# Autonomous underwater vehicle for heavy payloads

**Who and why**
- We are a marine service company that builds and repairs its own field equipment.
- Our crews need an untethered, uncrewed submarine that takes heavy instruments along harbours, cables and pipelines without holding a ship on station.

**Mission**
- 6 knots submerged, and 50 nautical miles at that speed on one charge.
- 75 m depth, with a dry interior (IP68).
- 600 kg of payload, in two equal loads.
- Steers and dives under way; hovers level when stopped with full payload.
- Surfaces by itself if its supply fails.
- Takes satellite fixes and radio messages at the surface; antenna tip at least 0.4 m above the hull.

**Handling**
- Fits our trailer: at most 7.2 m long, 2.5 m wide and 2.0 m high, with nothing removed.
- At most 3.2 t without payload, and 4.0 t ready to dive, after draining.
- Lifts from our spreader beam, whose two hooks adjust from 2.5 to 4 m apart.
- Payload and batteries are changed from above, on a cradle, without taking off either end of the hull.

**Environment**
- Sea water from 0 to 30 °C; surfaces up to 60 °C on deck in the sun.
- Constant immersion for days at a time.

**Volume and cost**
- 6 vehicles a year.
- Build cost up to €700,000 each, without payload.
- Our own workshop must be able to make repairs, and one set of spares should cover as many positions as possible.

## Design

**What the mission asks**

At 75 m the sea presses with 7.5 bar. Six knots is 3.09 m/s, so 50 nautical miles takes 8.3 hours. I estimate 5 kW for propulsion and 0.4 kW for the rest: 5.4 kW × 8.3 h = 45 kWh.

To hover, mass must equal displacement. I aim at about 3.5 t, inside the 4.0 t lift. An estimated 2820 kg of vehicle, 600 kg of payload and 85 kg of ballast water make 3505 kg.

**One dry hull, a metre across**

Separate pressure bottles in an open frame would need a penetrator for every lead between them, and would split the payload room. One dry cylinder keeps batteries, payload and electronics together, with flooded nose and tail.

The dry cylinder is 3.94 m long and displaces 3.1 m³. At 0.8 m diameter it would be 6.2 m long; with nose and tail that passes 7.2 m. At 1.2 m it would have 44% more frontal area to push. At 1.0 m the whole vehicle is 6.5 m long.

**Steel, because weight is needed anyway**

An aluminium or composite hull would save mass that I must put back: the keel already carries four ballast bars of 34 kg. S355 is cheaper, and the owner can weld it. The cost target settles it.

The shell is 8 mm plate, with at most 820 mm between whole ring frames. A plain cylinder buckles at 2.6E(t/D)^2.5 / (L/D − 0.45√(t/D)) = 39 bar with E = 205 GPa. At 4 mm it would be 6.8 bar, which fails. Six laser-cut, rolled plates need no forming tools at six vehicles a year.

**Holes in the top without weakening the shell**

Three hatches open upward. The long ones are 565 mm by 372 mm clear at the coaming's lower edge. Header beams carry the hoop load past each opening into the whole rings. The covers lie free, so they take only the sea's pressure.

Each 8 mm cover has 12 mm ribs, 45 mm deep, at 60 mm pitch. Over a 400 mm span a rib carries 0.75 × 60 × 400²/8 = 900 Nm, or 116 MPa with its strip of cover. Without ribs the strip would see about 1400 MPa.

**Energy and payload through the hatches**

Ten 4.5 kWh modules give 45 kWh. A single battery tray would have to leave through the rear head. Instead, 36 kg modules enter the fore hatch and slide aft in two railed lanes, each plugging into the one before. They lie low, which helps stability. Two 360 mm wide payload racks lift straight out through the long hatches.

**Pushing: keep the shaft out of the dry hull**

A motor in the dry hull would put a rotating seal in the hull's wall. I put it in its own aluminium housing in the flooded tail: its power crosses the rear head in cables, and the sea cools it. It gives 80 Nm at 900 rpm, 7.5 kW against the 5 kW estimated, without a gearbox.

Two angular-contact bearings take thrust both ways. Universal joints rated 250 Nm, against 120 Nm peak, accept the welded tail frame's misalignment. The 316 tail shaft turns in water-lubricated acetal bushes. Acetal shrinks in cold water, so set screws hold them. The 380 mm propeller is sand-cast phosphor bronze.

**Steering: three equal actuators**

One actuator per fin would need six. In the tail, one on the stocks' own axis would collide with the propeller shaft. So each pair is joined by a yoke or cross shaft and driven through a link by one actuator. All three actuators are identical, which serves cost and spares.

A bow plane is 0.4 × 0.6 m. At 6 knots, 4880 Pa × 0.24 m² × a lift coefficient of 1.28 gives 1500 N. If the lift moves back to 40% of the chord, it acts 55 mm behind the stock: 2 × 1500 × 0.055 = 165 Nm.

The 100:1 reducer gives 87 Nm at a 50 mm crank. With an 85 mm tiller that is 148 Nm at mid-travel and 193 Nm at 25°. The tail tillers are 70 mm: 122 Nm at mid-travel. With an estimated 1000 N on each tail fin, also at 40% of its chord, the rudders need about 200 Nm at full travel, against 148 Nm rated and 255 Nm peak there. The stern planes need about 160 Nm, against 137 Nm rated and 236 Nm peak. So the tail fins can be held hard over only briefly at 6 knots. This stays open: their stocks must move aft or their angle be limited at speed, with bush and seal friction added to the sums. A separate roller bearing behind each crank shares the link's pull with the reducer's own bearing.

Fins are routed from phenolic laminate; stocks, cranks and yokes are turned or milled from 316.

**Floating level, and coming back**

Two 80-litre tanks stand about half full. A 10 l/min pump changes buoyancy. A 55 kg mass travels ±300 mm: 16.5 kg·m against 3505 kg × an estimated 0.05 m of stability gives about 5° of pitch. Its self-locking screw holds without power.

An 88 kg drop weight hangs on a permanent magnet. Its 76 kg in water exceeds the 72 kg that the pump can add. The 4 kg between them rests on the estimated fill, so once the vehicle is weighed the fill must be capped or the weight enlarged, with its well. A release coil frees it, fed from a buffer module if the supply fails. An electromagnet would drain the battery for the whole dive.

**Skins that move with the weather**

Nose and tail cone are vacuum-formed ASA over simple tools, a turned dome and a half cone. The cone is fixed at one ring of screws and slides at the others. From there to its fore end is 967 mm; 40 K of warming moves it about 2.9 mm against a frame as warm, or 3.5 mm against one still cool: the whole 3.5 mm gap. The sail is an A356 sand casting. Its mast is printed PETG, so the antenna inside sees the sky.

**Leads and hoses**

Power runs in the port tray and most signals in the starboard one. The motor's phase leads have loops, so they can be mated once the tail is bolted on. The sail's leads have them too, so it can be plugged in before it is set down. Ballast hoses are rated 25 bar.

**Building and servicing**

The hull is welded first; only then are the rear flange faced and the bow bosses bored in line, with portable machines. Ballast, decks, tanks and the equipped shelf enter from aft. The rear head and the bench-built tail follow, then fairings, sail, fins and propeller. Batteries, racks and hatch covers come last.

**Check against the brief**

- Speed: to be tested; the motor has 2.5 kW over the estimate.
- Range: to be tested. 45 kWh / 5.4 kW = 8.3 h uses the whole charge, with no reserve. Drag must be worked out and larger modules chosen.
- Depth and IP68: to be tested; the plain shell calculates to 39 bar, but headers, hatches and heads must be calculated, then pressure-tested.
- Payload: open; the weights balance with 600 kg, but only dense equipment fits. A rack has about 0.10 m³ above it, so 300 kg needs a density near 2900 kg/m³. Lighter loads need make-up weights. The owner must state the instruments' volume; if it is larger, the bays must grow.
- Steering and diving: open until the tail fins' stocks are moved or their angle is limited at speed; then to be tested.
- Level hover: to be tested; the weights balance at 3505 kg, but the tanks can shed only 85 kg, so the ballast bars must follow a weighing.
- Surfacing after supply failure: provided for; to be tested.
- Antenna: met, 542 mm above the hull. Reception is to be tested.
- Size: met, 6.5 × 2.21 × 1.77 m.
- Mass: met by estimate, 2.82 t empty and 3.5 t ready to dive.
- Lifting: spacing met, eyes 3.2 m apart. The aft one carries about 2.2 t of its 8 t rating; the hull round it needs a proof lift.
- Changes from above: met, as 360 mm racks and 260 mm modules pass the 372 mm hatches and the 368 mm between their headers. The fore rack comes out before the batteries.
- Temperature: open. The cone's gap must grow, as sun at 60 °C can close it if it is fitted at 20 °C; the rest is to be tested.
- Days of immersion: to be tested; paint and zinc anodes protect the steel.
- Volume: six a year suits the cut, rolled, turned and cast pieces.
- Cost: not costed; a priced parts list is needed first. The steel hull, equal actuators and simple tools serve it.
- Repair and spares: one actuator fits all three positions. Workshop repair isn't shown; each job's access and tools must be worked out.

Several margins in 316 are thin. A bow stock at its inner pin hole sees 1500 N × 245 mm / 2170 mm³ = 169 MPa, against a yield near 205 MPa. The crank keys reach about 215 MPa at peak torque, just past that, and an actuator's output shaft about 171 MPa. The bow tiller's key goes further: the actuator's peak at full travel is 150 × 193 / 87 = 333 Nm, which presses it with 333 / 0.015 / (22 × 3) = 336 MPa. That is far past yield, so the drives' current must be limited, most of all at the bow; the 165 Nm needed there gives 167 MPa. All of these need proof loading. Before that, fatigue at holes and keyways must be worked out, and sections thickened or a stronger stainless steel chosen.

design.py (build123d, millimetres) builds the pieces and their assembly, and ends with product, the parts list, where each made piece names the folder of its shop programs. Its other words: bodies: what moves as one, the first standing still; joins: how the copies of a body hold; joints: a tree, each at 0 in the pose drawn; stops: copies that meet at the end of a range; loops: pins that close a linkage; couples: gears, screws, belts and cables; cables: drawn only; order: each copy with the way it comes from, and how far; show: about six seconds of the product at work; carries: the load of its use; yearly: how many are made in a year; spec: the ratings, loads, sizes and flows of such a product; drives: what moves each axis; tools: tool points with their payload; balances: it walks, flies, swims or balances; unit: two parts of one bought reducer or screw. Part 1 of 5:

FILE: design.py
"""AUV 65: an uncrewed submersible with a dry steel hull, a flooded nose and tail, three pairs of fins and one propeller."""
import math
from collections import defaultdict, namedtuple
from contextlib import contextmanager

from build123d import *


# ============================================================ Sizes
# x runs forward from the tip of the propeller cap; y and z are measured from the centreline.
LENGTH, R = 6500, 500
TAIL_X, TAIL_R, HULL_X, NOSE_X = 155, 60, 1965, LENGTH - R
CONE_SLOPE = (R - TAIL_R) / (HULL_X - TAIL_X)
CONE_ANGLE = math.degrees(math.atan(CONE_SLOPE))
FIT_UP = 0.1  # gap at a welded seat
SPIGOT_PLAY = 0.1
EDGE = 0.5  # lead-in chamfer of turned pieces
EDGE_BREAK = 0.4  # on the cut edges of plate that lie open to the hand
LEAD_IN_L, LEAD_IN_ANGLE = 2.5, 20  # where an O-ring enters a bore, ISO 3601-2
CAST_FILLET, BOND_GAP = 3, 0.15

# Pressure hull
SHELL, STRAKE, SEAM_X = 8, 120, 3980
SEAT_R = R - SHELL - FIT_UP
FRAME_XS, OPEN_FRAME_XS = (2570, 2780, 3600, SEAM_X, 4400, 4950, 5770), (2235, 3190, 5360)
WEB, WEB_R, FLANGE_W, FLANGE_T, FLANGE_END, OPEN_ANGLE = 8, 442, 50, 6, 130, 34
FLOOR_Z, LIMBER_D = -330, 30
RAIL_Y, RAIL_W, RAIL_H, RAIL_XS = 220, 40, 25, (2020, 5890)
STRINGER_Y, STRINGER_W, STRINGER_H, STRINGER_T = 435, 80, 50, 6
STRINGER_XS = (3510, 4590)
TRAY_XS, TRAY_W, TRAY_H, TRAY_T, TRAY_ANGLE = (2200, 5800), 120, 20, 3, 50
RING_BORE, RING_D, RING_PCD, RING_BOLTS = 820, 960, 930, 36
HULL_FLANGE_BORE, FIXTURE_PCD, FIXTURE_SCREWS = 808, 824, 6  # its dry inner rim takes the screws of the facing fixture
HULL_FLANGE_SKIM, HEAD_FLANGE_SKIM = 1.2, 2  # what comes off each sealing face after welding
HULL_FLANGE_T, HEAD_FLANGE_T = 30 - HULL_FLANGE_SKIM, 50 - HEAD_FLANGE_SKIM
DOWEL_D, DOWEL_L, DOWEL_SEAT, DOWEL_ANGLE = 12, 80, 18, 55
RING_GROOVES, RING_GROOVE_W, RING_GROOVE_DEPTH, RING_CORD, RING_STRETCH = (850, 884), 9, 5.4, 7, 15
FRONT_HEAD_X, FACET = 5900, 2.5
Dish = namedtuple("Dish", "d wall skirt knuckle crown flat hole")
PORT_D, PORT_T, PORT_PROUD, PORT_PCD, PORTS, PILLAR_PCD = 160, 25, 8, 76, 5, 124
REAR_PORT_D, REAR_PORT_PCD = 220, 140
FRONT_HEAD = Dish(2 * SEAT_R, SHELL, 25, 100, 980, 110, PORT_D + 2 * FIT_UP)
REAR_HEAD = Dish(860, SHELL, 15, 85, 860, 125, REAR_PORT_D + 2 * FIT_UP)
SERVICE_X, SERVICE_ANGLE = 4190, -30  # sockets for charging and testing, on the port shoulder beside the sail
WELL_D, WELL_BORE, WELL_DEPTH, WELL_ROOF, WELL_Z, LOG_X, DROP_X = 240, 212, 125, 20, -495, 4190, 4675
DROP_WELL_D, DROP_WELL_WALL, DROP_WELL_TOP = 420, 12, -360
STEM_D, STEM_FLANGE_D, STEM_FLANGE_T, STEM_PCD = 20, 204, 8, 184  # of the log and the magnet
MAGNET_D, MAGNET_T, DROP_D, DROP_T, DROP_RECESS, DROP_CONE = 150, 50, 388, 120, 33, (100, 36)
HULL_ANODE_XS, HULL_ANODE_ANGLE, PAD_D, PAD_H = range(2200, 5900, 1200), 30, 40, 20  # along the port bilge

# Hatches and lifting eyes
LONG_HATCH, SHORT_HATCH, HATCH_GIRTH, HATCH_CORNER = 655, 435, 500, 70
HATCHES = ((2235, SHORT_HATCH), (3190, LONG_HATCH), (5360, LONG_HATCH))
HATCH_GAP, COVER_T, BORDER_T, BORDER_W, HATCH_PITCH = 2, 8, 3, 28, 51
COVER_HOLE = 11  # a cover lies free in its opening and takes none of the shell's hoop load
COAMING_T, COAMING_LAP, COAMING_W, GASKET_T, GASKET_W, GASKET_SQUEEZE = 25, 22, 45, 4, 42, 0.9
COAMING_CORNER = 70  # of the clear opening, wide so that the hoop load flows round it
RIB_T, RIB_PITCH, RIB_Z, RIB_GAP = 12, 60, 450, 3  # under the covers
HEADER_T, HEADER_DEPTHS, HEADER_END, HEADER_SLOPE = 15, {LONG_HATCH: 140, SHORT_HATCH: 110}, (30, 48), 30  # beams beside the openings
EYE_XS, EYE_BOSS_D, EYE_BOSS_H, EYE_Z = (2655, 5855), 84, 65, 510
GUSSET_T, GUSSET_H = 16, 45

# Sail and mast. A foil is (trailing edge x, leading edge x, thickness, thickness of the trailing edge)
SAIL_FOOT_Z, SAIL_TOP_Z, SAIL_WALL, SAIL_ROOF, SAIL_GAP = 470, 827, 7, 12, 2.5
SAIL_FOOT, SAIL_TOP = (3752, 4806, 280, 8), (3845, 4495, 175, 8)
BEACON_X = 4466
POST_D, POST_XS, SAIL_PORT_X, SAIL_VENT_XS = 30, (3926, 4400), 4150, (4260, 4320)
KEY_PLUG_X, KEY_PLUG_Z, KEY_PLUG_L = 4330, 680, 12  # on the port side
MAST_ROWS = ((0, 3940, 4182, 58), (55, 3955, 4176, 53), (108, 3968, 4168, 48), (170, 3980, 4156, 42), (230, 3987, 4140, 37),
             (290, 3990, 4121, 31), (345, 3991, 4099, 25), (390, 3992, 4072, 18), (420, 3994, 4048, 12), (436, 3998, 4030, 7), (444, 4004, 4018, 3))
MAST_SPLIT, MAST_EDGE, ANTENNA_X = 2, 2, 4082
ANTENNA_BORE, ANTENNA_H, MAST_SPIGOT_D, MAST_SPIGOT_H = 20, 215, 28, 30
MAST_SCREW_XS, INSERT_D, INSERT_L, INSERT_FLANGE = (4030, 4135), 12, 13, (20, 2)

# Fairings
FAIRING_WALL, FAIRING_GAP, NOSE_WALL, NOSE_SCREWS, NOSE_RING_W, NOSE_RING_T = 5.3, 1, 7.4, 12, 50, 10
FAIRING_SCREW_XS, FAIRING_END_SCREW_X, VENT_XS = range(700, 1900, 295), 185, (1780, 1830, 1880)
# The tail cone is fixed at one ring of screws. At the others it slides under wide heads as it warms and cools
FAIRING_FIXED_X, SLIDE_HOLE, SLIDE_SHOULDER, SLIDE_HEAD, TAIL_CONE_GAP, FAIRING_SEAT = FAIRING_SCREW_XS[1], 14, (7, 5.6), (22, 1.5), 3.5, 0.15
DRAIN_XS = range(1460, 1900, 60)

# Fins: NACA 0015 in the tail, NACA 0012 at the bow
FIN_TAIL_X, FIN_TIP_Z, FIN_TIP_CHORD, FIN_ROOT_Z, FIN_ROOT_CHORD, FIN_THICK, FIN_EDGE, FIN_GAP = 230, 500, 375, 60, 524, 0.15, 0.007, 5
RUDDER_X, STERN_X, RUDDER_RANGE, PLANE_RANGE = 585, 555, 30, 25  # stocks at 16 and 20% of the mean chord, so that the fins trail, and their travel
RUDDER_HEEL_Z, ROOT_END_X = 150, 470  # the stern planes swing under the rudder's heel, beside a fixed root
BOW_X, BOW_FOIL, BOW_ROOT, BOW_TIP = 4690, (4395, 4795, 48, 3), 505, 1105
# Stocks, yokes and linkage
STOCK_D, STOCK_END_D, STOCK_ZS, FIN_PIN_ZS = 35, 25, (54, 87, 350), (260, 320)
BOW_STOCK_D, SHAFT_END_D, BOW_STOCK_ZS, BOW_PIN_ZS = 40, 30, (336, 385, BOW_ROOT, 760), (560, 720)
BOSS_D, BOSS_BORE, BOSS_ZS, BOW_BUSH_L, BUSH_FLANGE, BUSH_PLAY = 100, 52, (388, 501), 47, 2, 0.2
BOSS_LAND_BORE, BOSS_LAND_ZS = 42, (436, 439)  # the sea presses a bow stock's seals against this land
BOX, BOX_WALL, BOX_CORNER, BOX_XS, BOX_HOLE, BOX_SCREW_PITCH = 200, 10, 25, (475, 650), 48, 90
CARRIER_ZS, CARRIER_BORE, CARRIER_PCD, TRUNK_D, TRUNK_GAP, TAIL_BUSH_L = (90, 100, 108, 136, 225), 41, 72, 47, 1.5, 30
YOKE_T, YOKE_WINDOW, YOKE_WALL, YOKE_LUG_Z, SET_SCREW_Z = 40, (76, 56, 12), 10, 55, 70
CHEEK_Y, YOKE_BAR_D, YOKE_BAR_ANGLE = 53, 22, 53
CRANK_R, CRANK_T, CRANK_Z, TILLER_R, TAIL_TILLER_R, HUB_WALL, EYE_R, SHOULDER_L = 50, 22, 9, 85, 70, 10, 13, 12
LINK_T, LINK_W, BOW_LINK, BOW_LINK_SLOPE = 10, 30, 240, 25
STOP_D, STOP_H, STOP_MARGIN = 12, 10, 3
COUPLING_D, COUPLING_L, SCREW_SEAT, JOINT_D, JOINT_L = 50, 100, (6.2, 3), 58, 140

# Tail frame
PLATE_T, LONGERON_DEPTH, LONGERON_FOOT, FOOT_ANGLE = 10, 52, 42, 24
BOX_BULKHEAD_X, MID_BULKHEAD_X, MOTOR_X = BOX_XS[1], 1150, 1400
ACTUATOR_X, MOUNT_T, MOUNT_SIDES, BOW_MOUNT_Y = 1240, 8, (-105, 75), -240
STERN_TUBE_XS, STERN_TUBE_D, STERN_TUBE_BORE, STERN_SEAT_D, STERN_SEAT_L, TUBE_BUSH_L = (200, BOX_XS[0] - BUSH_FLANGE), 70, 50, 52, 90, 45

# Fin actuator, measured along its output from the face that is bolted down
ACT_D, ACT_BORE, ACT_PCD, ACT_PILOT, ACT_MOUNT_PCD, OUTPUT_D, LIP_SEAL_D = 136, 110, 123, 60, 84, 25, 42
ACT_FRONT, ACT_STEP, ACT_WEB, ACT_STATOR, ACT_SHIELD, ACT_BOARD, ACT_PLUG, ACT_REAR = -12, -83, -103, -106, -138, -154, -164, -182
REDUCER_PILOT, REDUCER_PCD, REDUCER_BOLTS, OUTPUT_PCD, OUTPUT_BOLTS, OUTPUT_Z, INPUT_D, RATIO = 86, 96, 10, 42, 8, -39, 17, 100
SERVO_D, SERVO_ROTOR_BORE, SHIELD_T, BOARD_D, BOARD_PCD, BOARD_T, LEAD_HOLE_R = 85, 42, 9, 108, 97, 1.6, 36
BOARD_HOLE, LEAD_HOLE_D = 3.2, 14
SPIGOT_L, GROOVE_W, GROOVE_DEPTH, CORD = 10, 4, 2.3, 3

# Propulsion motor, measured forward from its bulkhead
MOTOR_D, MOTOR_BORE, MOTOR_PCD, MOTOR_FLANGE_D, MOTOR_MOUNT_PCD, MOTOR_PILOT, MOTOR_ZS = 264, 230, 248, 306, 286, 204, (14, 160)
STATOR_ZS, ROTOR_ZS, ROTOR_BORE, HUB_BORE = (32, 137), (44, 124), 120, 45
THRUST_ZS, THRUST_D, THRUST_BORE, SEAL_BOSS_D, SEAL_PCD, SEAL_ZS, FACE_SEAL_D = (-46, -10), 80, 40, 110, 95, (-96, -56), 55
RESOLVER_Z, RESOLVER_D, FORE_BEARING_Z, MOTOR_PLUG_RS, MOTOR_END_Z = 141, 72, 157.5, (85, 66), -104
RESOLVER_L, WAVE_SPRING_H, PHASE_ANGLES, PHASE_LOOP_ANGLE = 16, 3, (30, -30, -90), 30
# Propeller and its shaft. A blade row is (radius, chord, thickness)
SHAFT_D, TAPER, HUB_XS, HUB_RS, CAP_THREAD, CAP_THREAD_X = 35, 1 / 10, (70, 152), (46, 57), 20, 45
BLADES, PROP_PITCH, PROP_X, BLADE_EDGE, ROOT_FILLET = 4, 345, 112, 2.6, 4
BLADE_ROWS = ((36, 58, 17), (72, 80, 13), (105, 108, 10), (136, 122, 8), (161, 108, 6), (177, 78, 5), (186, 44, 4), (190, 16, 3.4))

# Decks and what stands on them
DECK_T, DECK_W, DECK_Z = 10, 600, FLOOR_Z + RAIL_H
DECK_TOP = DECK_Z + DECK_T
AFT_DECK_XS, BATTERY_DECK_XS, FORE_DECK_XS = (RAIL_XS[0], 3558), (3560, 5070), (5072, RAIL_XS[1])
DECK_SCREW_XS = (2100, 2500, 3000, 3520, 3600, 4040, 4480, 4920, 5120, 5480, 5810)
BALLAST_L, BALLAST_W, BALLAST_T, BALLAST_PITCH, BALLAST_SCREWS = 400, 110, 100, 115, 300
BALLAST_PLACES = [(5650, k * BALLAST_PITCH) for k in (-1, 0, 1)] + [(2850, 0)]  # they trim the vehicle level
# The battery modules slide aft from the fore hatch in two lanes, and each plugs into the one before it
LANE_MODULES, LANE_Y, LANE_X, MODULE_SIZE, MODULE_LIP, MODULE_PLUG, MODULE_PLUG_Z = 5, 140, 3680, (270, 240, 250), 10, (12, 70, 40), 80
LANE_L = LANE_MODULES * MODULE_SIZE[0]
SLIDE_RAIL, SLIDE_RAIL_LIP, SLIDE_RAIL_PITCH, BATTERY_STOP, RECEPTACLE = (19, 36, 12), 5.5, 320, (30, 340, 20), (60, 80, 120)
TANK = Dish(580, 5, 60, 100, 470, 50, 50)
TANK_XS, TANK_Z, SADDLE_L, SADDLE_W, SADDLE_T, SADDLE_SCREWS = (2660, 5780), 30, 120, 590, 5, (60, 560)
RACK_XS, RACK_L, RACK_W, RACK_H, RACK_T, RACK_SCREWS = (3220, 5330), 400, 360, 200, 5, (200, 300)  # each lifts straight out through its hatch
SHELF_XS, SHELF_W, SHELF_Z, SHELF_SCREW_Y, SHELF_SCREW_XS = (3500, 4600), 800, STRINGER_H / 2, 380, (3540, 3880, 4220, 4560)
SHELF_TOP, SHELF_WINDOWS = SHELF_Z + DECK_T, ((3635, 215, 90, 90), (4110, -310, 80, 60))
TRIM_X, TRIM_Y, TRIM_H, TRIM_TRAVEL, TRIM_MASS, TRIM_ROD_Y, TRIM_ROD_D, TRIM_LEAD = 4120, 70, 85, 300, (200, 150, 250), 65, 25, 4
BUFFER_L, TRIM_BRACKET_T, TRIM_ROD_SEAT, TRIM_BORE, TRIM_BUSH_L = 25, 20, 14, 32, 30
TRIM_SPAN = TRIM_MASS[2] + 2 * (TRIM_TRAVEL + BUFFER_L)
BRACKET_W, BRACKET_H, BRACKET_FOOT = 210, 180, 120
CONTROL_BOARD, CONTROL_BOARD_AT, CONTROL_BOARD_HOLES, STANDOFF_H = (120, 90), (4250, -250), (110, 80), 7
SENSOR_PLATE_D, SENSOR_PLATE_T, PILLAR_L, ANODE_R = 460, 8, 100, 170
# Bought units: length, width, height, number of sockets, and the place on their plate
Unit = namedtuple("Unit", "l w h sockets x y")
FOOT_T, FOOT_W, SOCKET_H, PLUG_TIP, PLUG_STUB, ACT_PLUG_TIP = 6, 20, 20, 33, 4, 28
UNITS = {"Inverter": Unit(260, 200, 110, 7, 2195, 160), "Ballast pump": Unit(260, 130, 150, 3, 2195, -110), "Valve block": Unit(180, 80, 90, 5, 2230, -220),
         "Distribution unit": Unit(330, 160, 140, 11, 3870, 270), "Drive converter": Unit(170, 120, 70, 7, 4180, 270), "Hotel converter": Unit(170, 120, 70, 4, 4420, 270),
         "Main computer": Unit(300, 190, 90, 11, 3720, -220), "Inertial unit": Unit(130, 130, 110, 1, 4020, -150),
         "Brake chopper": Unit(120, 50, 60, 1, 4280, -70), "Buffer module": Unit(120, 80, 100, 2, 4280, -145),
         "Sonar": Unit(220, 90, 110, 1, 0, 130), "Acoustic modem": Unit(120, 80, 120, 1, 0, -130)}
END_SOCKETS = {"Hotel converter": 1, "Main computer": -1}  # for the payload's supply and network: aft or fore
LEAK_PROBE_XS, PROBE_D, PROBE_Y, PROBE_HEAD_H, PROBE_GAP = (2040, 5870), 12, 29, 14, 3  # at both ends of the keel
PHASE_PLUG_Z, PHASE_PLUG_ARM, VALVE_D, VALVE_L, ELBOW_Z, ELBOW_ARM, HALF_PORT = 60, 50, 44, 88, 16, 40, 12
# Sockets of the two boards, in their own axes
CONTROL_SOCKETS = {**{name: (16 * k - 40, -38) for k, name in enumerate(("magnet", "aft leak", "aft level", "fore level", "fore leak", "depth"))},
                   **{name: (28 * k - 42, 38) for k, name in enumerate(("bus", "contactor", "beacon", "supply"))}}
DRIVER_SOCKETS = {"supply": (42, 0), "phases": (-24, 32), "halls": (-24, -32)}

# ISO 261 coarse pitches; DIN 6885 keys by shaft diameter: width, height, depth in the shaft
PITCH = {3: 0.5, 4: 0.7, 5: 0.8, 6: 1, 8: 1.25, 10: 1.5, 12: 1.75, 24: 3}
CLEAR = {3: 3.4, 4: 4.5, 5: 5.5, 6: 6.6, 8: 9, 10: 11, 12: 13.5}
FINE = 1.5
KEYS = {17: (5, 5, 3), 25: (8, 7, 4), 30: (8, 7, 4), 35: (10, 8, 5), 45: (14, 9, 5.5)}

# ============================================================ Places, holes and sketches
LOW, HIGH = (Align.CENTER, Align.CENTER, Align.MIN), (Align.CENTER, Align.CENTER, Align.MAX)
FLIP = Rot(180, 0, 0)


def sin(angle):
    return math.sin(math.radians(angle))


def cos(angle):
    return math.cos(math.radians(angle))


def station(x):
    """A place on the centreline with z forward and y up."""
    return Plane.YZ.offset(x).location


def facing(point, way):
    return Plane(point, z_dir=way).location


def cone_r(x, inside=False):
    return TAIL_R + (x - TAIL_X) * CONE_SLOPE - inside * FAIRING_WALL / cos(CONE_ANGLE)


def bolt_circle(pcd, count, z=0, start=0, under=False):
    return [Rot(0, 0, start + 360 * k / count) * Pos(pcd / 2, 0, z) * (FLIP if under else Pos()) for k in range(count)]


def corners(a, b, z=0, x=0, y=0):
    return [Pos(x + i * a / 2, y + j * b / 2, z) for i in (-1, 1) for j in (-1, 1)]


# A spot lies in a hole's mouth with its z pointing out of the metal.
Holes = namedtuple("Holes", "spots d depth through thread pitch sink counter ream", defaults=(True, 0, 0, 0, None, False))
Keyway = namedtuple("Keyway", "shaft z length floor")


def plain(spots, d, depth, through=True, ream=False):
    return Holes(spots, d, depth, through, ream=ream)


def tapped(spots, d, depth, through=False, pitch=None):
    """A blind thread's core hole goes three pitches deeper."""
    pitch = pitch or PITCH[d]
    return Holes(spots, round(d - pitch + 0.001, 1), depth if through else depth + 3 * pitch, through, (d, depth), pitch)


def sunk(spots, d, depth):
    return Holes(spots, CLEAR[d], depth, sink=2.24 * d)


def spot_faces(seats, d, depth):
    """Flat seats, which lie depth under the highest metal round them."""
    return Holes([seat * Pos(0, 0, depth) for seat in seats], d, depth, through=False)


def drill(*groups):
    """Cuts holes in the part that is being built."""
    for holes in groups:
        sizes = [(holes.d, holes.depth), *filter(None, (holes.thread, holes.counter))]
        for d, depth in sizes:
            with Locations(*[spot * Pos(0, 0, 1) for spot in holes.spots]):
                Cylinder(d / 2, depth + 1 + (holes.through and depth == holes.depth), align=HIGH, mode=Mode.SUBTRACT)
        if holes.d > 26 and not holes.through:
            with Locations(*[spot * Pos(0, 0, -holes.depth) for spot in holes.spots]):
                Cone(0, holes.d / 2, 0.3 * holes.d, align=HIGH, mode=Mode.SUBTRACT)
        if holes.sink:
            with Locations(*[spot * Pos(0, 0, 0.5) for spot in holes.spots]):
                Cone(0.5, holes.sink / 2 + 0.5, holes.sink / 2, align=HIGH, mode=Mode.SUBTRACT)


def keyway(shaft, z, length):
    return Keyway(shaft, z, length, shaft / 2 - KEYS[shaft][2])


def cut_keyways(*ways):
    """Round-ended keyways on the +x side of a shaft along z."""
    for way in ways:
        with BuildSketch(Plane((way.floor, 0, way.z), (0, 0, 1), (1, 0, 0))) as slot:
            SlotOverall(way.length, KEYS[way.shaft][0])
        extrude(slot.sketch, amount=way.shaft, mode=Mode.SUBTRACT)


def hub_keyway(shaft):
    """Width of a hub's keyway, and the distance of its roof from the axis."""
    width, height, depth = KEYS[shaft]
    return width, shaft / 2 - depth + height + 0.3


def broach(shaft, at=Pos(), length=400):
    width, roof = hub_keyway(shaft)
    with Locations(at):
        Box(roof, width, length, align=(Align.MIN, Align.CENTER, Align.CENTER), mode=Mode.SUBTRACT)


def steps(z, *runs):
    """Points (radius, z) of cylinders that follow each other from z; a run is (diameter, z of its end)."""
    points = []
    for d, end in runs:
        points += [(d / 2, z), (d / 2, end)]
        z = end
    return points


def profile(outside, inside=None, edge=EDGE):
    """Half section of a turned piece, with its square outer corners chamfered. Both lists rise in z."""
    points = outside + (inside or [(0, outside[0][1]), (0, outside[-1][1])])[::-1]
    points = [Vector(p) for p, q in zip(points, points[1:] + points[:1]) if p != q]
    section = []
    for before, here, after in zip(points[-1:] + points, points, points[1:] + points[:1]):
        a, b = here - before, after - here
        if edge and here.X > 0 and a.normalized().cross(b.normalized()).Z > 0.9 and min(a.length, b.length) > 2.2 * edge:
            section += [here - a.normalized() * edge, here + b.normalized() * edge]
        else:
            section.append(here)
    return [(p.X, p.Y) for p in section]


def lead_in(bore, z, inward):
    """Points of a bore's mouth at z, rising in z; inward is 1 if the bore lies above it."""
    return [(bore / 2 + LEAD_IN_L * math.tan(math.radians(LEAD_IN_ANGLE)), z), (bore / 2, z + inward * LEAD_IN_L)][::inward]


def half_section(points):
    with BuildSketch(Plane.XZ) as sketch:
        Polygon(*points, align=None)
    return sketch.sketch


def cut_groove(root, z, width=GROOVE_W):
    """A groove round z, down to the diameter root."""
    revolve(half_section([(root / 2, z - width / 2), (root, z - width / 2), (root, z + width / 2), (root / 2, z + width / 2)]), Axis.Z, mode=Mode.SUBTRACT)


def turned(section, holes=(), grooves=(), keyways=(), keyed_for=None):
    with BuildPart() as part:
        revolve(half_section(section), Axis.Z)
        for groove in grooves:
            cut_groove(*groove)
        cut_keyways(*keyways)
        if keyed_for:
            broach(keyed_for)
        drill(*holes)
    return part.part


def ring(bore, d, z0, z1, edge=EDGE):
    return profile(steps(z0, (d, z1)), steps(z0, (bore, z1)) if bore else None, edge)


def plate(outline, thickness, *holes):
    with BuildPart() as part:
        extrude(outline, amount=thickness, dir=(0, 0, 1))
        drill(*holes)
    return part.part


def sector(r_in, r_out, start, end, plane=Plane.XY):
    """Part of an annulus; the angles count from the sketch's +y toward its -x."""
    point = lambda r, angle: (-r * sin(angle), r * cos(angle))
    with BuildSketch(plane) as sketch:
        with BuildLine():
            for r in (r_in, r_out):
                ThreePointArc(*[point(r, angle) for angle in (start, (start + end) / 2, end)])
            for angle in (start, end):
                Line(point(r_in, angle), point(r_out, angle))
        make_face()
    return sketch.sketch


def quarters(length, girth, corner):
    """Points along the four corners of a rounded rectangle."""
    return [[(i * (length / 2 - corner) + corner * cos(a), j * (girth / 2 - corner) + corner * sin(a)) for a in range(90 * k, 90 * k + 91, 15)]
            for k, (i, j) in enumerate(((1, 1), (-1, 1), (-1, -1), (1, -1)))]


def wrapped(flat, radius):
    """What an outline in flat plate, given by its quarters, becomes once the plate is rolled to radius: its walls point at the centreline."""
    def outline(z):
        arcs = [[Vector(x, z * math.tan(girth / radius), z) for x, girth in quarter] for quarter in flat]
        edges = []
        for arc, following in zip(arcs, arcs[1:] + arcs[:1]):
            edges.append(Edge.make_spline(arc, parameters=list(range(len(arc)))))
            if (arc[-1] - following[0]).length > 0.01:
                edges.append(Edge.make_line(arc[-1], following[0]))
        return Wire(edges)
    return Solid.make_loft([outline(0.75 * R), outline(1.05 * R)], ruled=True)


def foil_half(s, thick, edge):
    """Half the thickness of a NACA four-digit section at the share s of its chord."""
    return 5 * (thick - 0.3 * edge) * (0.2969 * math.sqrt(s) - 0.126 * s - 0.3516 * s ** 2 + 0.2843 * s ** 3 - 0.1036 * s ** 4) + s * edge / 2


def foil(tail, nose, thick, edge, z=0, origin=0, wall=0, reach=1.0, count=14):
    """A foil section at height z. With wall it is the room inside one, and ends at the share reach of the chord."""
    half = lambda s: Vector(nose - origin - (nose - tail) * s, foil_half(s, thick, edge))
    side = []
    for k in range(1, count + 1):
        s = reach * (1 - cos(90 * k / count))
        along = (half(s + 1e-6) - half(s)).normalized()
        side.append(half(s) + Vector(-along.Y, along.X) * wall)
    points = [*side[::-1], Vector(nose - origin - wall, 0), *[Vector(p.X, -p.Y) for p in side]]
    with BuildSketch(Plane.XY.offset(z)) as sketch:
        with BuildLine():
            add(Edge.make_spline(points, parameters=list(range(len(points)))))
            Line(points[-1], points[0])
        make_face()
    return sketch.sketch


def bent_section(points, thickness, plane):
    """Section of bent sheet whose outside runs through points, turning left, with an inner radius of 1.5 thicknesses."""
    points = [plane.to_local_coords(Vector(p)) for p in points]
    left = [Vector(-(q - p).Y, (q - p).X).normalized() * thickness for p, q in zip(points, points[1:])]
    inner = [points[0] + left[0], *[p + a + b for p, a, b in zip(points[1:], left, left[1:])], points[-1] + left[-1]]
    with BuildSketch(plane) as sketch:
        with BuildLine():
            FilletPolyline(*points, radius=2.5 * thickness)
            FilletPolyline(*inner, radius=1.5 * thickness)
            Line(points[0], inner[0])
            Line(points[-1], inner[-1])
        make_face()
    return sketch.sketch


# ============================================================ Pressure hull
SHELL_MID = R - SHELL / 2
Opening = namedtuple("Opening", "x angle quarters")


def hatch_outline(length, inset, radius, corner=None):
    """Length, girth and corner radius, in the flat, of a hatch's outline moved inward by inset."""
    return length - 2 * inset, (HATCH_GIRTH - 2 * inset) * radius / R, corner or HATCH_CORNER - inset


def round_opening(x, angle, d):
    """Its inner edge fits a round boss all round, and it opens outward for the weld."""
    d += FIT_UP
    return Opening(x, angle, [[(along, SHELL_MID * math.asin(across / (R - SHELL))) for along, across in quarter] for quarter in quarters(d, d, d / 2)])


def top_openings(x0, x1):
    openings = [Opening(x, 0, quarters(*hatch_outline(length, -HATCH_GAP, SHELL_MID))) for x, length in HATCHES]
    openings += [round_opening(x, 0, EYE_BOSS_D) for x in EYE_XS] + [round_opening(SAIL_PORT_X, 0, PORT_D), round_opening(SERVICE_X, SERVICE_ANGLE, PORT_D)]
    return [o for o in openings if x0 < o.x < x1]


def side_openings(side):
    """side is 1 for starboard and -1 for port; the angles count from the middle of the strake."""
    return [round_opening(BOW_X, side * (90 - STRAKE), BOSS_D), *[round_opening(x, side * STRAKE / 2, d) for x, d in ((LOG_X, WELL_D), (DROP_X, DROP_WELL_D))]]


SHELL_PLATES = {"top_plate_aft": (HULL_X, SEAM_X, top_openings(HULL_X, SEAM_X)), "top_plate_fore": (SEAM_X, NOSE_X, top_openings(SEAM_X, NOSE_X)),
                "side_plate_aft": (HULL_X, SEAM_X, []), "side_plate_starboard": (SEAM_X, NOSE_X, side_openings(1)), "side_plate_port": (SEAM_X, NOSE_X, side_openings(-1))}


def shell_plate(x0, x1, openings):
    with BuildPart() as part:
        extrude(sector(R - SHELL, R, -STRAKE / 2, STRAKE / 2, Plane.YZ), amount=x1 - x0, dir=(1, 0, 0))
        open_end = part.faces().sort_by(Axis.X)[0 if x0 == HULL_X else -1]
        chamfer(open_end.edges().sort_by(SortBy.LENGTH)[-1], EDGE_BREAK)
        for o in openings:
            add(Pos(o.x - x0, 0, 0) * Rot(o.angle, 0, 0) * wrapped(o.quarters, SHELL_MID), mode=Mode.SUBTRACT)
    return part.part


def make_top_plate_aft():
    return shell_plate(*SHELL_PLATES["top_plate_aft"])


def make_top_plate_fore():
    return shell_plate(*SHELL_PLATES["top_plate_fore"])


def make_side_plate_aft():
    return shell_plate(*SHELL_PLATES["side_plate_aft"])


def make_side_plate_starboard():
    return shell_plate(*SHELL_PLATES["side_plate_starboard"])


def make_side_plate_port():
    return shell_plate(*SHELL_PLATES["side_plate_port"])


def web_outline(under_hatch=False):
    """A ring frame's web; its lower part is the floor that carries the rails and the ballast."""
    with BuildSketch() as sketch:
        Circle(WEB_R)
        with Locations((0, FLOOR_Z)):
            Rectangle(2 * R, R, align=(Align.CENTER, Align.MAX), mode=Mode.SUBTRACT)
    with BuildSketch() as web:
        Circle(SEAT_R)
        add(sketch.sketch, mode=Mode.SUBTRACT)
        with Locations((0, DECK_Z - BALLAST_T)):
            Rectangle(3 * BALLAST_PITCH + 2, BALLAST_T, align=(Align.CENTER, Align.MIN), mode=Mode.SUBTRACT)
        with Locations((0, LIMBER_D - R)):
            Circle(LIMBER_D / 2 - 3, mode=Mode.SUBTRACT)
        if under_hatch:
            add(sector(R / 2, 2 * R, -OPEN_ANGLE, OPEN_ANGLE), mode=Mode.SUBTRACT)
    return web.sketch


def make_frame_web():
    return plate(web_outline(), WEB)


def make_open_frame_web():
    return plate(web_outline(under_hatch=True), WEB)


FLANGE_RS = (WEB_R - FIT_UP - FLANGE_T, WEB_R - FIT_UP)


def frame_flange(angle):
    with BuildPart() as part:
        extrude(sector(*FLANGE_RS, 0, angle), amount=FLANGE_W / 2, both=True)
    return part.part


def make_frame_flange():
    return frame_flange(2 * FLANGE_END)


def make_open_frame_flange():
    return frame_flange(FLANGE_END - OPEN_ANGLE)


RAIL_HOLES = [tapped([Pos(x - RAIL_XS[0], 0, RAIL_H / 2) for x in DECK_SCREW_XS], 8, 12)]


def make_rail():
    with BuildPart() as part:
        with BuildSketch(Plane.YZ):
            Rectangle(RAIL_W, RAIL_H)
        extrude(amount=RAIL_XS[1] - RAIL_XS[0])
        drill(*RAIL_HOLES)
    return part.part


STRINGER_HOLES = [tapped([Pos(x - sum(STRINGER_XS) / 2, STRINGER_Y - SHELF_SCREW_Y, 0) * FLIP for x in SHELF_SCREW_XS], 6, STRINGER_T, through=True)]


def make_stringer():
    with BuildPart() as part:
        with BuildSketch(Plane.YZ):
            Rectangle(STRINGER_W, STRINGER_T, align=Align.MIN)
            Rectangle(STRINGER_T, STRINGER_H, align=Align.MIN)
        extrude(amount=(STRINGER_XS[1] - STRINGER_XS[0]) / 2, both=True)
        drill(*STRINGER_HOLES)
    return part.part


TRAY_TIE_HOLES = [plain([Pos(x, y, 0) * FLIP for x in range(100, TRAY_XS[1] - TRAY_XS[0], 250) for y in (-50, 0, 50)], 6, TRAY_T)]


def make_cable_tray():
    with BuildPart() as part:
        with BuildSketch(Plane.YZ):
            Rectangle(TRAY_W, TRAY_H, align=(Align.CENTER, Align.MIN))
            with Locations((0, TRAY_T)):
                Rectangle(TRAY_W - 2 * TRAY_T, TRAY_H, align=(Align.CENTER, Align.MIN), mode=Mode.SUBTRACT)
        extrude(amount=TRAY_XS[1] - TRAY_XS[0])
        drill(*TRAY_TIE_HOLES)
    return part.part


def annulus(bore, d):
    with BuildSketch() as sketch:
        Circle(d / 2)
        Circle(bore / 2, mode=Mode.SUBTRACT)
    return sketch.sketch


DOWEL_SPOTS = bolt_circle(RING_PCD, 2, start=DOWEL_ANGLE, under=True)  # two dowels locate the rear head and the tail frame
RING_THREAD_DEPTH, RING_CORE_DEPTH = 20, 23  # the tap's lead ends beyond the screws, and the drill short of the dry side
HULL_FLANGE_HOLES = [tapped(bolt_circle(RING_PCD, RING_BOLTS, under=True), 12, RING_THREAD_DEPTH)._replace(depth=RING_CORE_DEPTH),
                     plain(DOWEL_SPOTS, DOWEL_D, DOWEL_SEAT, False, ream=True)]
FIXTURE_HOLES = plain(bolt_circle(FIXTURE_PCD, 2 * FIXTURE_SCREWS, HULL_FLANGE_T), 6, HULL_FLANGE_T)
HEAD_FLANGE_HOLES = [plain(bolt_circle(RING_PCD, RING_BOLTS, HEAD_FLANGE_T), CLEAR[12], HEAD_FLANGE_T),
                     plain(bolt_circle(RING_PCD, 2, HEAD_FLANGE_T, DOWEL_ANGLE), DOWEL_D + 0.2, HEAD_FLANGE_T),
                     tapped([Rot(0, 0, 90 + side * 180 / RING_BOLTS) * facing((RING_D / 2, 0, HEAD_FLANGE_T / 3), (1, 0, 0)) for side in (-1, 1)], 12, 22)]  # for two eye bolts that lift the head


def make_hull_flange():
    return plate(annulus(HULL_FLANGE_BORE, 2 * SEAT_R), HULL_FLANGE_T, *HULL_FLANGE_HOLES, FIXTURE_HOLES)


def make_head_flange():
    with BuildPart() as part:
        extrude(annulus(RING_BORE, RING_D), amount=HEAD_FLANGE_T)
        for d in RING_GROOVES:
            extrude(Pos(0, 0, HEAD_FLANGE_T) * annulus(d - RING_GROOVE_W, d + RING_GROOVE_W), amount=-RING_GROOVE_DEPTH, mode=Mode.SUBTRACT)
        drill(*HEAD_FLANGE_HOLES)
    return part.part


def meridian(dish, inset=0):
    """Points (radius, z) of a torispherical head from its rim to its flat middle.
    The mandrel is turned in short straight steps"""
    centre = dish.d / 2 - dish.knuckle
    blend = math.degrees(math.asin(centre / (dish.crown - dish.knuckle)))
    last = math.degrees(math.asin(dish.flat / dish.crown))
    between = lambda a, b, step: [a + (b - a) * k / math.ceil((a - b) / step) for k in range(math.ceil((a - b) / step) + 1)]
    low = dish.skirt - (dish.crown - dish.knuckle) * cos(blend)
    points = [(dish.d / 2 - inset, 0)]
    points += [(centre + (dish.knuckle - inset) * sin(a), dish.skirt + (dish.knuckle - inset) * cos(a)) for a in between(90, blend, 2 * FACET)]
    points += [((dish.crown - inset) * sin(a), low + (dish.crown - inset) * cos(a)) for a in between(blend, last, FACET)[1:]]
    return points + [(dish.hole / 2, points[-1][1])]


def crown(dish):
    return meridian(dish)[-1][1]


def dished(dish):
    return turned(meridian(dish) + meridian(dish, dish.wall)[::-1])


def make_front_head():
    return dished(FRONT_HEAD)


def make_rear_head():
    return dished(REAR_HEAD)


PORT_PLATE = ring(0, PORT_D, -PORT_T, 0)
PORT_SPOTS, PILLAR_SPOTS = bolt_circle(PORT_PCD, PORTS, start=90), bolt_circle(PILLAR_PCD, 4, start=45)
PORT_PLATE_HOLES = [tapped(PORT_SPOTS, 20, PORT_T, through=True, pitch=FINE), tapped(PILLAR_SPOTS, 8, 14)]


def make_penetrator_plate():
    return turned(PORT_PLATE, PORT_PLATE_HOLES)


REAR_PLATE = ring(0, REAR_PORT_D, -PORT_T, 0)
REAR_PORT_SPOTS = bolt_circle(REAR_PORT_PCD, 6, start=90) + [Pos()]
REAR_PLATE_HOLES = [tapped(REAR_PORT_SPOTS, 20, PORT_T, through=True, pitch=FINE)]


def make_rear_penetrator_plate():
    return turned(REAR_PLATE, REAR_PLATE_HOLES)


EYE_BOSS = ring(0, EYE_BOSS_D, -EYE_BOSS_H, 0, edge=2)
EYE_BOSS_HOLES = [tapped([Pos()], 24, 41)]  # M24 eye bolt, sizes of DIN 580


def make_eye_boss():
    return turned(EYE_BOSS, EYE_BOSS_HOLES)


# The vehicle is lifted under a spreader. Gussets lead each eye's pull into the frames beside it; the fore eye has the front head on its other side.
GUSSETS = [("Short gusset", EYE_XS[0], FRAME_XS[0]), ("Long gusset", EYE_XS[0], FRAME_XS[1]), ("Short gusset", EYE_XS[1], FRAME_XS[-1])]
GUSSET_LS = {name: abs(frame - eye) - (EYE_BOSS_D + WEB) / 2 - FIT_UP for name, eye, frame in GUSSETS}


def gusset(length):
    with BuildPart() as part:
        Box(length, GUSSET_T, GUSSET_H, align=(Align.MIN, Align.CENTER, Align.CENTER))
    return part.part


def make_short_gusset():
    return gusset(GUSSET_LS["Short gusset"])


def make_long_gusset():
    return gusset(GUSSET_LS["Long gusset"])


BOSS_ROUGH_BORE = BOSS_BORE - 2
BOW_BOSS = profile(steps(BOSS_ZS[0], (BOSS_D, BOSS_ZS[1])),
                   steps(BOSS_ZS[0], (BOSS_ROUGH_BORE, BOSS_LAND_ZS[0]), (BOSS_LAND_BORE, BOSS_LAND_ZS[1]), (BOSS_ROUGH_BORE, BOSS_ZS[1])), edge=2)


def make_bow_boss():
    """The seats on either side of the land are bored in line through both bosses, once they are welded in."""
    with BuildPart() as part:
        add(turned(BOW_BOSS))
        for end, land in zip(BOSS_ZS, BOSS_LAND_ZS):
            with Locations((0, 0, (end + land) / 2)):
                Cylinder(BOSS_BORE / 2, abs(end - land), mode=Mode.SUBTRACT)
    return part.part


def stem_holes(z):
    """In a roof whose underside is at z: the seat of a stem's O-rings, and blind threads for its flange."""
    return [plain([Pos(0, 0, z) * FLIP], STEM_D, WELL_ROOF, ream=True)._replace(sink=STEM_D + 2), tapped(bolt_circle(STEM_PCD, 4, z, 45, under=True), 6, 10)]


WELL = profile(steps(0, (WELL_D, WELL_DEPTH + WELL_ROOF)), steps(0, (WELL_BORE, WELL_DEPTH), (0, WELL_DEPTH + WELL_ROOF)))


def make_well():
    return turned(WELL, stem_holes(WELL_DEPTH))


def well_depth(angle):
    """From the weight well's roof down to its rim, which follows the hull."""
    return math.sqrt(R ** 2 - (DROP_WELL_D / 2 * sin(angle)) ** 2) + DROP_WELL_TOP - 1


def well_rim(r, short):
    return Edge.make_spline([(well_depth(a) - short, r * sin(a), r * cos(a)) for a in range(0, 360, 10)], periodic=True, parameters=list(range(37)))


def make_weight_well():
    """x runs down from the roof."""
    inner, outer, over = DROP_WELL_D / 2 - DROP_WELL_WALL, DROP_WELL_D / 2, 2
    rim = [(inner - over, 0), (outer + over, 0)]
    edge_breaks = [[(r + out * over, EDGE_BREAK + over), (r - out * (EDGE_BREAK + over), -over)] for r, out in ((inner, -1), (outer, 1))]
    with BuildPart() as part:
        extrude(Plane.YZ * annulus(2 * inner, 2 * outer), amount=R + DROP_WELL_TOP, dir=(1, 0, 0))
        for cut in (rim, *edge_breaks):
            add(Solid.extrude(Face.make_surface_from_curves(*[well_rim(*end) for end in cut]), (100, 0, 0)), mode=Mode.SUBTRACT)
    return part.part


def well_roof_outline():
    with BuildSketch() as sketch:
        Circle(DROP_WELL_D / 2 - 4)
    return sketch.sketch


def make_weight_well_roof():
    return plate(well_roof_outline(), WELL_ROOF, *stem_holes(0))


# It weighs 88 kg, and 76 kg in the sea: more than the 72 kg that the pump can add to the hovering fill
DROP_WEIGHT = profile([(DROP_CONE[0] / 2, 0), *steps(DROP_CONE[1], (DROP_D, DROP_T))], steps(0, (0, DROP_T - DROP_RECESS), (MAGNET_D + 6, DROP_T)), edge=3)
DROP_WEIGHT_HOLES = [tapped([FLIP], 12, 22)]  # for the stud of the jack that lifts it into its well


def make_drop_weight():
    return turned(DROP_WEIGHT, DROP_WEIGHT_HOLES)


PAD_HOLES = [tapped([Pos(0, 0, PAD_H)], 8, 11)]


def make_anode_pad():
    return turned(ring(0, PAD_D, 0, PAD_H, edge=0), PAD_HOLES)


NOSE_SCREW_Z = NOSE_RING_W / 4


def nose_spots(radius):
    return [Rot(0, 0, 360 * (k + 0.5) / NOSE_SCREWS) * facing((radius, 0, NOSE_SCREW_Z), (1, 0, 0)) for k in range(NOSE_SCREWS)]


NOSE_RING_HOLES = [tapped(nose_spots(SEAT_R), 5, NOSE_RING_T, through=True)]


def make_nose_ring():
    with BuildPart() as part:
        extrude(annulus(2 * (SEAT_R - NOSE_RING_T), 2 * SEAT_R), amount=NOSE_RING_W / 2, both=True)
        drill(*NOSE_RING_HOLES)
    return part.part


# ============================================================ Hatches
# A layer of a hatch: inner radius, thickness, how far its outer and inner edge lie inside the cover's outline, and its opening's own corner radius
Layer = namedtuple("Layer", "r t outer inner corner", defaults=(None,))
COAMING = Layer(SEAT_R - COAMING_T, COAMING_T, -COAMING_LAP, COAMING_W, COAMING_CORNER)
GASKET = Layer(SEAT_R, GASKET_T, 0, GASKET_W)
COVER = Layer(GASKET.r + GASKET_T - GASKET_SQUEEZE, COVER_T, 0, None)
BORDER = Layer(COVER.r + COVER_T, BORDER_T, 0, BORDER_W)


def hatch_screws(length):
    """(x, angle) of the screws along the middle of a border."""
    a, b, r = length / 2 - HATCH_CORNER, HATCH_GIRTH / 2 - HATCH_CORNER, HATCH_CORNER - BORDER_W / 2
    row = lambda half: [half * (2 * k / round(2 * half / HATCH_PITCH) - 1) for k in range(round(2 * half / HATCH_PITCH) + 1)]
    points = [(x, j * (b + r)) for x in row(a) for j in (-1, 1)] + [(i * (a + r), s) for s in row(b) for i in (-1, 1)]
    points += [(i * (a + r * cos(45)), j * (b + r * sin(45))) for i in (-1, 1) for j in (-1, 1)]
    return [(x, math.degrees(s / R)) for x, s in points]


def hatch_spots(length, radius):
    return [Rot(angle, 0, 0) * Pos(x, 0, radius) for x, angle in hatch_screws(length)]


def hatch_holes(length, layer):
    spots = hatch_spots(length, layer.r + layer.t)
    return tapped(spots, 8, 13) if layer == COAMING else plain(spots, COVER_HOLE if layer == COVER else CLEAR[8], layer.t)


def hatch_layer(length, layer):
    middle = layer.r + layer.t / 2
    with BuildPart() as part:
        extrude(sector(layer.r, layer.r + layer.t, -OPEN_ANGLE, OPEN_ANGLE, Plane.YZ), amount=length, both=True)
        add(wrapped(quarters(*hatch_outline(length, layer.outer, middle)), middle), mode=Mode.INTERSECT)
        if layer.inner:
            add(wrapped(quarters(*hatch_outline(length, layer.inner, middle, layer.corner)), middle), mode=Mode.SUBTRACT)
        if layer == BORDER:
            chamfer(part.faces().filter_by(GeomType.CYLINDER).sort_by(SortBy.AREA)[-1].edges(), EDGE_BREAK)
        drill(hatch_holes(length, layer))
    return part.part


def make_long_coaming():
    return hatch_layer(LONG_HATCH, COAMING)


def make_short_coaming():
    return hatch_layer(SHORT_HATCH, COAMING)


def make_long_gasket():
    return hatch_layer(LONG_HATCH, GASKET)


def make_short_gasket():
    return hatch_layer(SHORT_HATCH, GASKET)


def make_long_hatch_cover():
    return hatch_layer(LONG_HATCH, COVER)


def make_short_hatch_cover():
    return hatch_layer(SHORT_HATCH, COVER)


def make_long_hatch_border():
    return hatch_layer(LONG_HATCH, BORDER)


def make_short_hatch_border():
    return hatch_layer(SHORT_HATCH, BORDER)


def rib_xs(length):
    count = (length - 2 * (COAMING_W + COAMING_CORNER)) // RIB_PITCH + 1
    return [(k - (count - 1) / 2) * RIB_PITCH for k in range(count)]


def rib_outline():
    """A bow with a straight lower edge. It runs out thin just short of the coaming, so that its ends make no hard spot in the cover."""
    angle = math.degrees((HATCH_GIRTH / 2 - COAMING_W - RIB_GAP) / R)
    with BuildSketch() as sketch:
        add(sector(R / 2, COVER.r - FIT_UP, -angle, angle))
        with Locations((0, RIB_Z)):
            Rectangle(R, R, align=(Align.CENTER, Align.MAX), mode=Mode.SUBTRACT)
    return sketch.sketch


def make_cover_rib():
    return plate(rib_outline(), RIB_T)


def header_xs(x):
    """The faces of the whole rings aft and forward of the hatch at x."""
    aft = max([HULL_X + HULL_FLANGE_T] + [frame + WEB / 2 for frame in FRAME_XS if frame < x])
    return aft + FIT_UP, min(frame for frame in FRAME_XS if frame > x) - WEB / 2 - FIT_UP


def header_outline(length):
    """It leads the shell's hoop load past a hatch into the rings at its ends, where it lies over their flanges."""
    aft, fore = header_xs(next(x for x, size in HATCHES if size == length))
    half, depth, (end_l, end_h) = (fore - aft) / 2, HEADER_DEPTHS[length], HEADER_END
    side = [(half, 0), (half, -end_h), (half - end_l, -end_h), (half - end_l - (depth - end_h) / math.tan(math.radians(HEADER_SLOPE)), -depth)]
    with BuildSketch() as sketch:
        Polygon(*side[::-1], *[(-x, y) for x, y in side], align=None)
    return sketch.sketch


def make_long_header():
    return plate(header_outline(LONG_HATCH), HEADER_T)


def make_short_header():
    return plate(header_outline(SHORT_HATCH), HEADER_T)


# ============================================================ Fairings, sail and mast
def dome(radius):
    """Points (radius, z) of the nose. Its tool is turned in short straight steps"""
    return [(radius * cos(FACET * k), max(radius * sin(FACET * k), FAIRING_GAP)) for k in range(round(90 / FACET))] + [(0, radius)]


def on_dome(around, rise):
    return Rot(0, 0, around) * Rot(0, 90 - rise, 0) * Pos(0, 0, R)


NOSE_SCREW_SPOTS = nose_spots(R - NOSE_SCREW_Z * sin(FACET / 2))
NOSE_HOLES = [sunk(NOSE_SCREW_SPOTS, 5, NOSE_WALL + 0.5),
              plain([on_dome(around, 6) for around in (-100, -90, -80)], 25, NOSE_WALL + 1),  # flood holes
              plain([on_dome(90, 6)], 8, NOSE_WALL + 1)]  # vent


def make_nose_fairing():
    return turned(dome(R) + dome(R - NOSE_WALL)[::-1], NOSE_HOLES)


def on_cone(x, around, sink=0):
    """A spot square to the tail cone, sink below its outside."""
    return Rot(around, 0, 0) * Pos(x, 0, cone_r(x)) * Rot(0, -CONE_ANGLE, 0) * Pos(0, 0, -sink)


FAIRING_SCREW_SPOTS, FAIRING_SLIDE_SPOTS = ([on_cone(x, around) * Rot(0, 0, 135) for around in (-45, 45) for x in (FAIRING_END_SCREW_X, *FAIRING_SCREW_XS) if (x == FAIRING_FIXED_X) == fixed]
                                            for fixed in (True, False))
FAIRING_VENTS, FAIRING_DRAINS = (plain([on_cone(x, 0) for x in xs], d, FAIRING_WALL + 1) for xs, d in ((VENT_XS, 14), (DRAIN_XS, 30)))
FAIRING_HOLES = [sunk(FAIRING_SCREW_SPOTS, 5, FAIRING_WALL + 0.5), plain(FAIRING_SLIDE_SPOTS, SLIDE_HOLE, FAIRING_WALL + 0.5),
                 plain([Rot(around, 0, 0) * Pos(x, 0, cone_r(x) + 8) for x, around in ((RUDDER_X, 0), (STERN_X, 90), (STERN_X, -90))], TRUNK_D + 2 * TRUNK_GAP, 24)]
FAIRING_XS = (TAIL_X, HULL_X - TAIL_CONE_GAP)


def tail_fairing(openings):
    """Half of the tail cone."""
    with BuildPart() as part:
        with BuildSketch():
            Polygon(*[(x, cone_r(x, True)) for x in FAIRING_XS], *[(x, cone_r(x)) for x in FAIRING_XS[::-1]], align=None)
        revolve(axis=Axis.X, revolution_arc=180)
        split(bisect_by=Plane.XY.offset(FAIRING_GAP))
        drill(*FAIRING_HOLES, openings)
    return part.part


def make_tail_fairing():
    return tail_fairing(FAIRING_VENTS)


def make_lower_tail_fairing():
    return tail_fairing(FAIRING_DRAINS)


def sail_foil(z):
    share = (z - SAIL_FOOT_Z) / (SAIL_TOP_Z - SAIL_FOOT_Z)
    return tuple(a + (b - a) * share for a, b in zip(SAIL_FOOT, SAIL_TOP))


def sail_body():
    with BuildPart() as part:
        loft([foil(*sail_foil(z), z, ANTENNA_X) for z in (SAIL_FOOT_Z, SAIL_TOP_Z)], ruled=True)
    return part.part

def sail_room():
    """What the core takes out: the inside, and the saddle that sits on the hull."""
    with BuildPart() as part:
        loft([foil(*sail_foil(z), z, ANTENNA_X, SAIL_WALL, reach) for z, reach in ((SAIL_FOOT_Z - 5, 0.95), (SAIL_TOP_Z - SAIL_ROOF, 0.91))], ruled=True)
        fillet([edge for edge in part.edges() if edge.center().Z > SAIL_FOOT_Z], CAST_FILLET)
        with Locations(key_plug_spot() * Pos(0, 0, -KEY_PLUG_L)):
            Cone(13, 27, KEY_PLUG_L - 2, align=LOW, mode=Mode.SUBTRACT)
        with BuildSketch(Plane.YZ):
            Circle(R + SAIL_GAP)
            with Locations((0, SAIL_FOOT_Z - 2)):
                Rectangle(2 * R, R, align=(Align.CENTER, Align.MIN), mode=Mode.INTERSECT)
        extrude(amount=800, both=True)
    return part.part


def on_sail(x):
    return Pos(x - ANTENNA_X, 0, SAIL_TOP_Z)


def sail_flank(x, z):
    tail, nose, thick, edge = sail_foil(z)
    return Vector(x - ANTENNA_X, foil_half((nose - x) / (nose - tail), thick, edge), z)


def key_plug_spot():
    """Square to the port flank, over a boss inside."""
    here, ahead, above = (sail_flank(KEY_PLUG_X + dx, KEY_PLUG_Z + dz) for dx, dz in ((0, 0), (1, 0), (0, 1)))
    return facing(here, (above - here).cross(ahead - here))


SAIL_SCREW_SPOTS = [on_sail(x) for x in POST_XS]
MAST_SEAT_SPOTS = [on_sail(x) * FLIP * Pos(0, 0, SAIL_ROOF) for x in MAST_SCREW_XS]  # under the roof, where the mast's screws bear in cut countersinks
SAIL_HOLES = [sunk(SAIL_SCREW_SPOTS + MAST_SEAT_SPOTS, 8, SAIL_ROOF), plain([on_sail(x) for x in SAIL_VENT_XS], CLEAR[8], SAIL_ROOF),
              tapped([on_sail(ANTENNA_X), on_sail(BEACON_X)], 12, SAIL_ROOF, through=True, pitch=FINE),
              tapped([key_plug_spot()], 12, KEY_PLUG_L, through=True, pitch=FINE)]


def make_sail():
    with BuildPart() as part:
        add(sail_body())
        add(sail_room(), mode=Mode.SUBTRACT)
        drill(*SAIL_HOLES)
    return part.part


POST_L = SAIL_TOP_Z - SAIL_ROOF - R
POST_HOLES = [tapped([Pos(0, 0, POST_L)], 8, 20)]


def make_sail_post():
    return turned(ring(0, POST_D, 0, POST_L, edge=0), POST_HOLES)


MAST_SEAM = MAST_ROWS[MAST_SPLIT][0]
MAST_SCREW_SPOTS = [Pos(x - ANTENNA_X, 0, MAST_SEAM) for x in MAST_SCREW_XS]


def mast_sections(rows):
    return [foil(tail, nose, thick, min(MAST_EDGE, thick / 2), z, ANTENNA_X, count=8) for z, tail, nose, thick in rows]


def make_mast_foot():
    with BuildPart() as part:
        loft(mast_sections(MAST_ROWS[:MAST_SPLIT + 1]))
        drill(Holes(MAST_SCREW_SPOTS, INSERT_D + 0.3, MAST_SEAM, counter=(INSERT_FLANGE[0] + 0.6, MAST_SEAM - INSERT_L + INSERT_FLANGE[1])))
        with Locations((0, 0, MAST_SEAM)):
            Cylinder(MAST_SPIGOT_D / 2, MAST_SPIGOT_H, align=LOW)
        drill(plain([Pos(0, 0, MAST_SEAM + MAST_SPIGOT_H)], ANTENNA_BORE, MAST_SEAM + MAST_SPIGOT_H))
    return part.part


def make_mast_radome():
    socket, bore, top = MAST_SPIGOT_D / 2 + 0.25, ANTENNA_BORE / 2, MAST_SEAM + MAST_SPIGOT_H + 1
    with BuildPart() as part:
        loft(mast_sections(MAST_ROWS[MAST_SPLIT:]))
        revolve(half_section([(0, MAST_SEAM - 1), (socket, MAST_SEAM - 1), (socket, top), (bore, top + 6), (bore, ANTENNA_H + 3), (0, ANTENNA_H + 16)]), Axis.Z, mode=Mode.SUBTRACT)
    return part.part


# ============================================================ Fins, with z along the stock from the centreline
def fin_foil(z):
    chord = FIN_ROOT_CHORD + (FIN_TIP_CHORD - FIN_ROOT_CHORD) * (z - FIN_ROOT_Z) / (FIN_TIP_Z - FIN_ROOT_Z)
    return FIN_TAIL_X, FIN_TAIL_X + chord, FIN_THICK * chord, FIN_EDGE * chord


def pin_holes(zs, half):
    return plain([facing((0, half, z), (0, 1, 0)) for z in zs], 10, 2 * half, ream=True)


def fin_holes(root, d, end, pins):
    return [plain([Pos(0, 0, root) * FLIP], d, end + 2 - root, through=False), pin_holes(pins, 38)]


def tail_fin_holes(stock_x):
    """The bush carrier's trunk reaches into the fin."""
    root = cone_r(stock_x) - 2
    return [plain([Pos(0, 0, root) * FLIP], TRUNK_D + 2 * TRUNK_GAP, CARRIER_ZS[-1] + BUSH_FLANGE + 2 - root, through=False), *fin_holes(root, STOCK_D, STOCK_ZS[2], FIN_PIN_ZS)]


def tail_fin(stock_x, heel=0):
    with BuildPart() as part:
        loft([foil(*fin_foil(z), z, stock_x) for z in (FIN_ROOT_Z, FIN_TIP_Z)], ruled=True)
        split(bisect_by=Plane((0, 0, cone_r(stock_x) + FIN_GAP), z_dir=(-CONE_SLOPE, 0, 1)))
        if heel:
            split(bisect_by=Plane.XY.offset(heel))
        drill(*tail_fin_holes(stock_x))
    return part.part


def make_rudder():
    return tail_fin(RUDDER_X, RUDDER_HEEL_Z)


def make_rudder_root():
    """The fixed corner of a rudder, bonded to the fairing."""
    with BuildPart() as part:
        loft([foil(*fin_foil(z), z) for z in (FIN_ROOT_Z, RUDDER_HEEL_Z - 3)], ruled=True)
        split(bisect_by=Plane.YZ.offset(ROOT_END_X), keep=Keep.BOTTOM)
        with BuildSketch():
            Polygon(*[(x, 0) for x in FAIRING_XS], *[(x, cone_r(x) + BOND_GAP) for x in FAIRING_XS[::-1]], align=None)
        revolve(axis=Axis.X, revolution_arc=180, mode=Mode.SUBTRACT)
    return part.part


def make_stern_plane():
    return tail_fin(STERN_X)


BOW_PLANE_HOLES = fin_holes(BOW_ROOT, STOCK_D, BOW_STOCK_ZS[3], BOW_PIN_ZS)


def make_bow_plane():
    with BuildPart() as part:
        extrude(foil(*BOW_FOIL, BOW_ROOT, BOW_X), amount=BOW_TIP - BOW_ROOT, dir=(0, 0, 1))
        drill(*BOW_PLANE_HOLES)
    return part.part


# ============================================================ Propeller, with z forward
def taper_d(x):
    return SHAFT_D - (HUB_XS[1] - x) * TAPER


PROP_KEYWAY = Keyway(SHAFT_D, 105, 50, 10.5)
PROP_KEY_ROOF = PROP_KEYWAY.floor + KEYS[SHAFT_D][1] + 0.3


def blade_angle(radius):
    return math.degrees(math.atan(PROP_PITCH / (2 * math.pi * radius)))


def blade():
    """A right-handed blade along +y."""
    sections = []
    for radius, chord, thick in BLADE_ROWS:
        with BuildSketch(Plane((0, radius, PROP_X), (-cos(blade_angle(radius)), 0, sin(blade_angle(radius))), (0, 1, 0))) as section:
            with BuildLine():
                for side in (1, -1):
                    ThreePointArc((-chord / 2, side * BLADE_EDGE / 2), (0, side * thick / 2), (chord / 2, side * BLADE_EDGE / 2))
                    Line((side * chord / 2, -BLADE_EDGE / 2), (side * chord / 2, BLADE_EDGE / 2))
            make_face()
        sections.append(section.sketch)
    with BuildPart() as part:
        loft(sections)
    return part.part


HUB_BORE_POINTS = [(taper_d(x) / 2 + EDGE * (x in HUB_XS), x) for x in (HUB_XS[0], HUB_XS[0] + EDGE, HUB_XS[1] - EDGE, HUB_XS[1])]
HUB = profile(list(zip(HUB_RS, HUB_XS)), HUB_BORE_POINTS, edge=0)


def bladed(hub):
    with BuildPart() as part:
        revolve(half_section(hub), Axis.Z)
        with PolarLocations(0, BLADES):
            add(blade())
        fillet(part.edges(Select.NEW), ROOT_FILLET)
    return part.part


def make_propeller():
    with BuildPart() as part:
        add(bladed(HUB))
        Box(PROP_KEY_ROOF, KEYS[SHAFT_D][0], 400, align=(Align.MIN, Align.CENTER, Align.CENTER), mode=Mode.SUBTRACT)
    return part.part


CAP_TIP_R, CAP_BULGE, CAP_LAND = 8, 130, 10
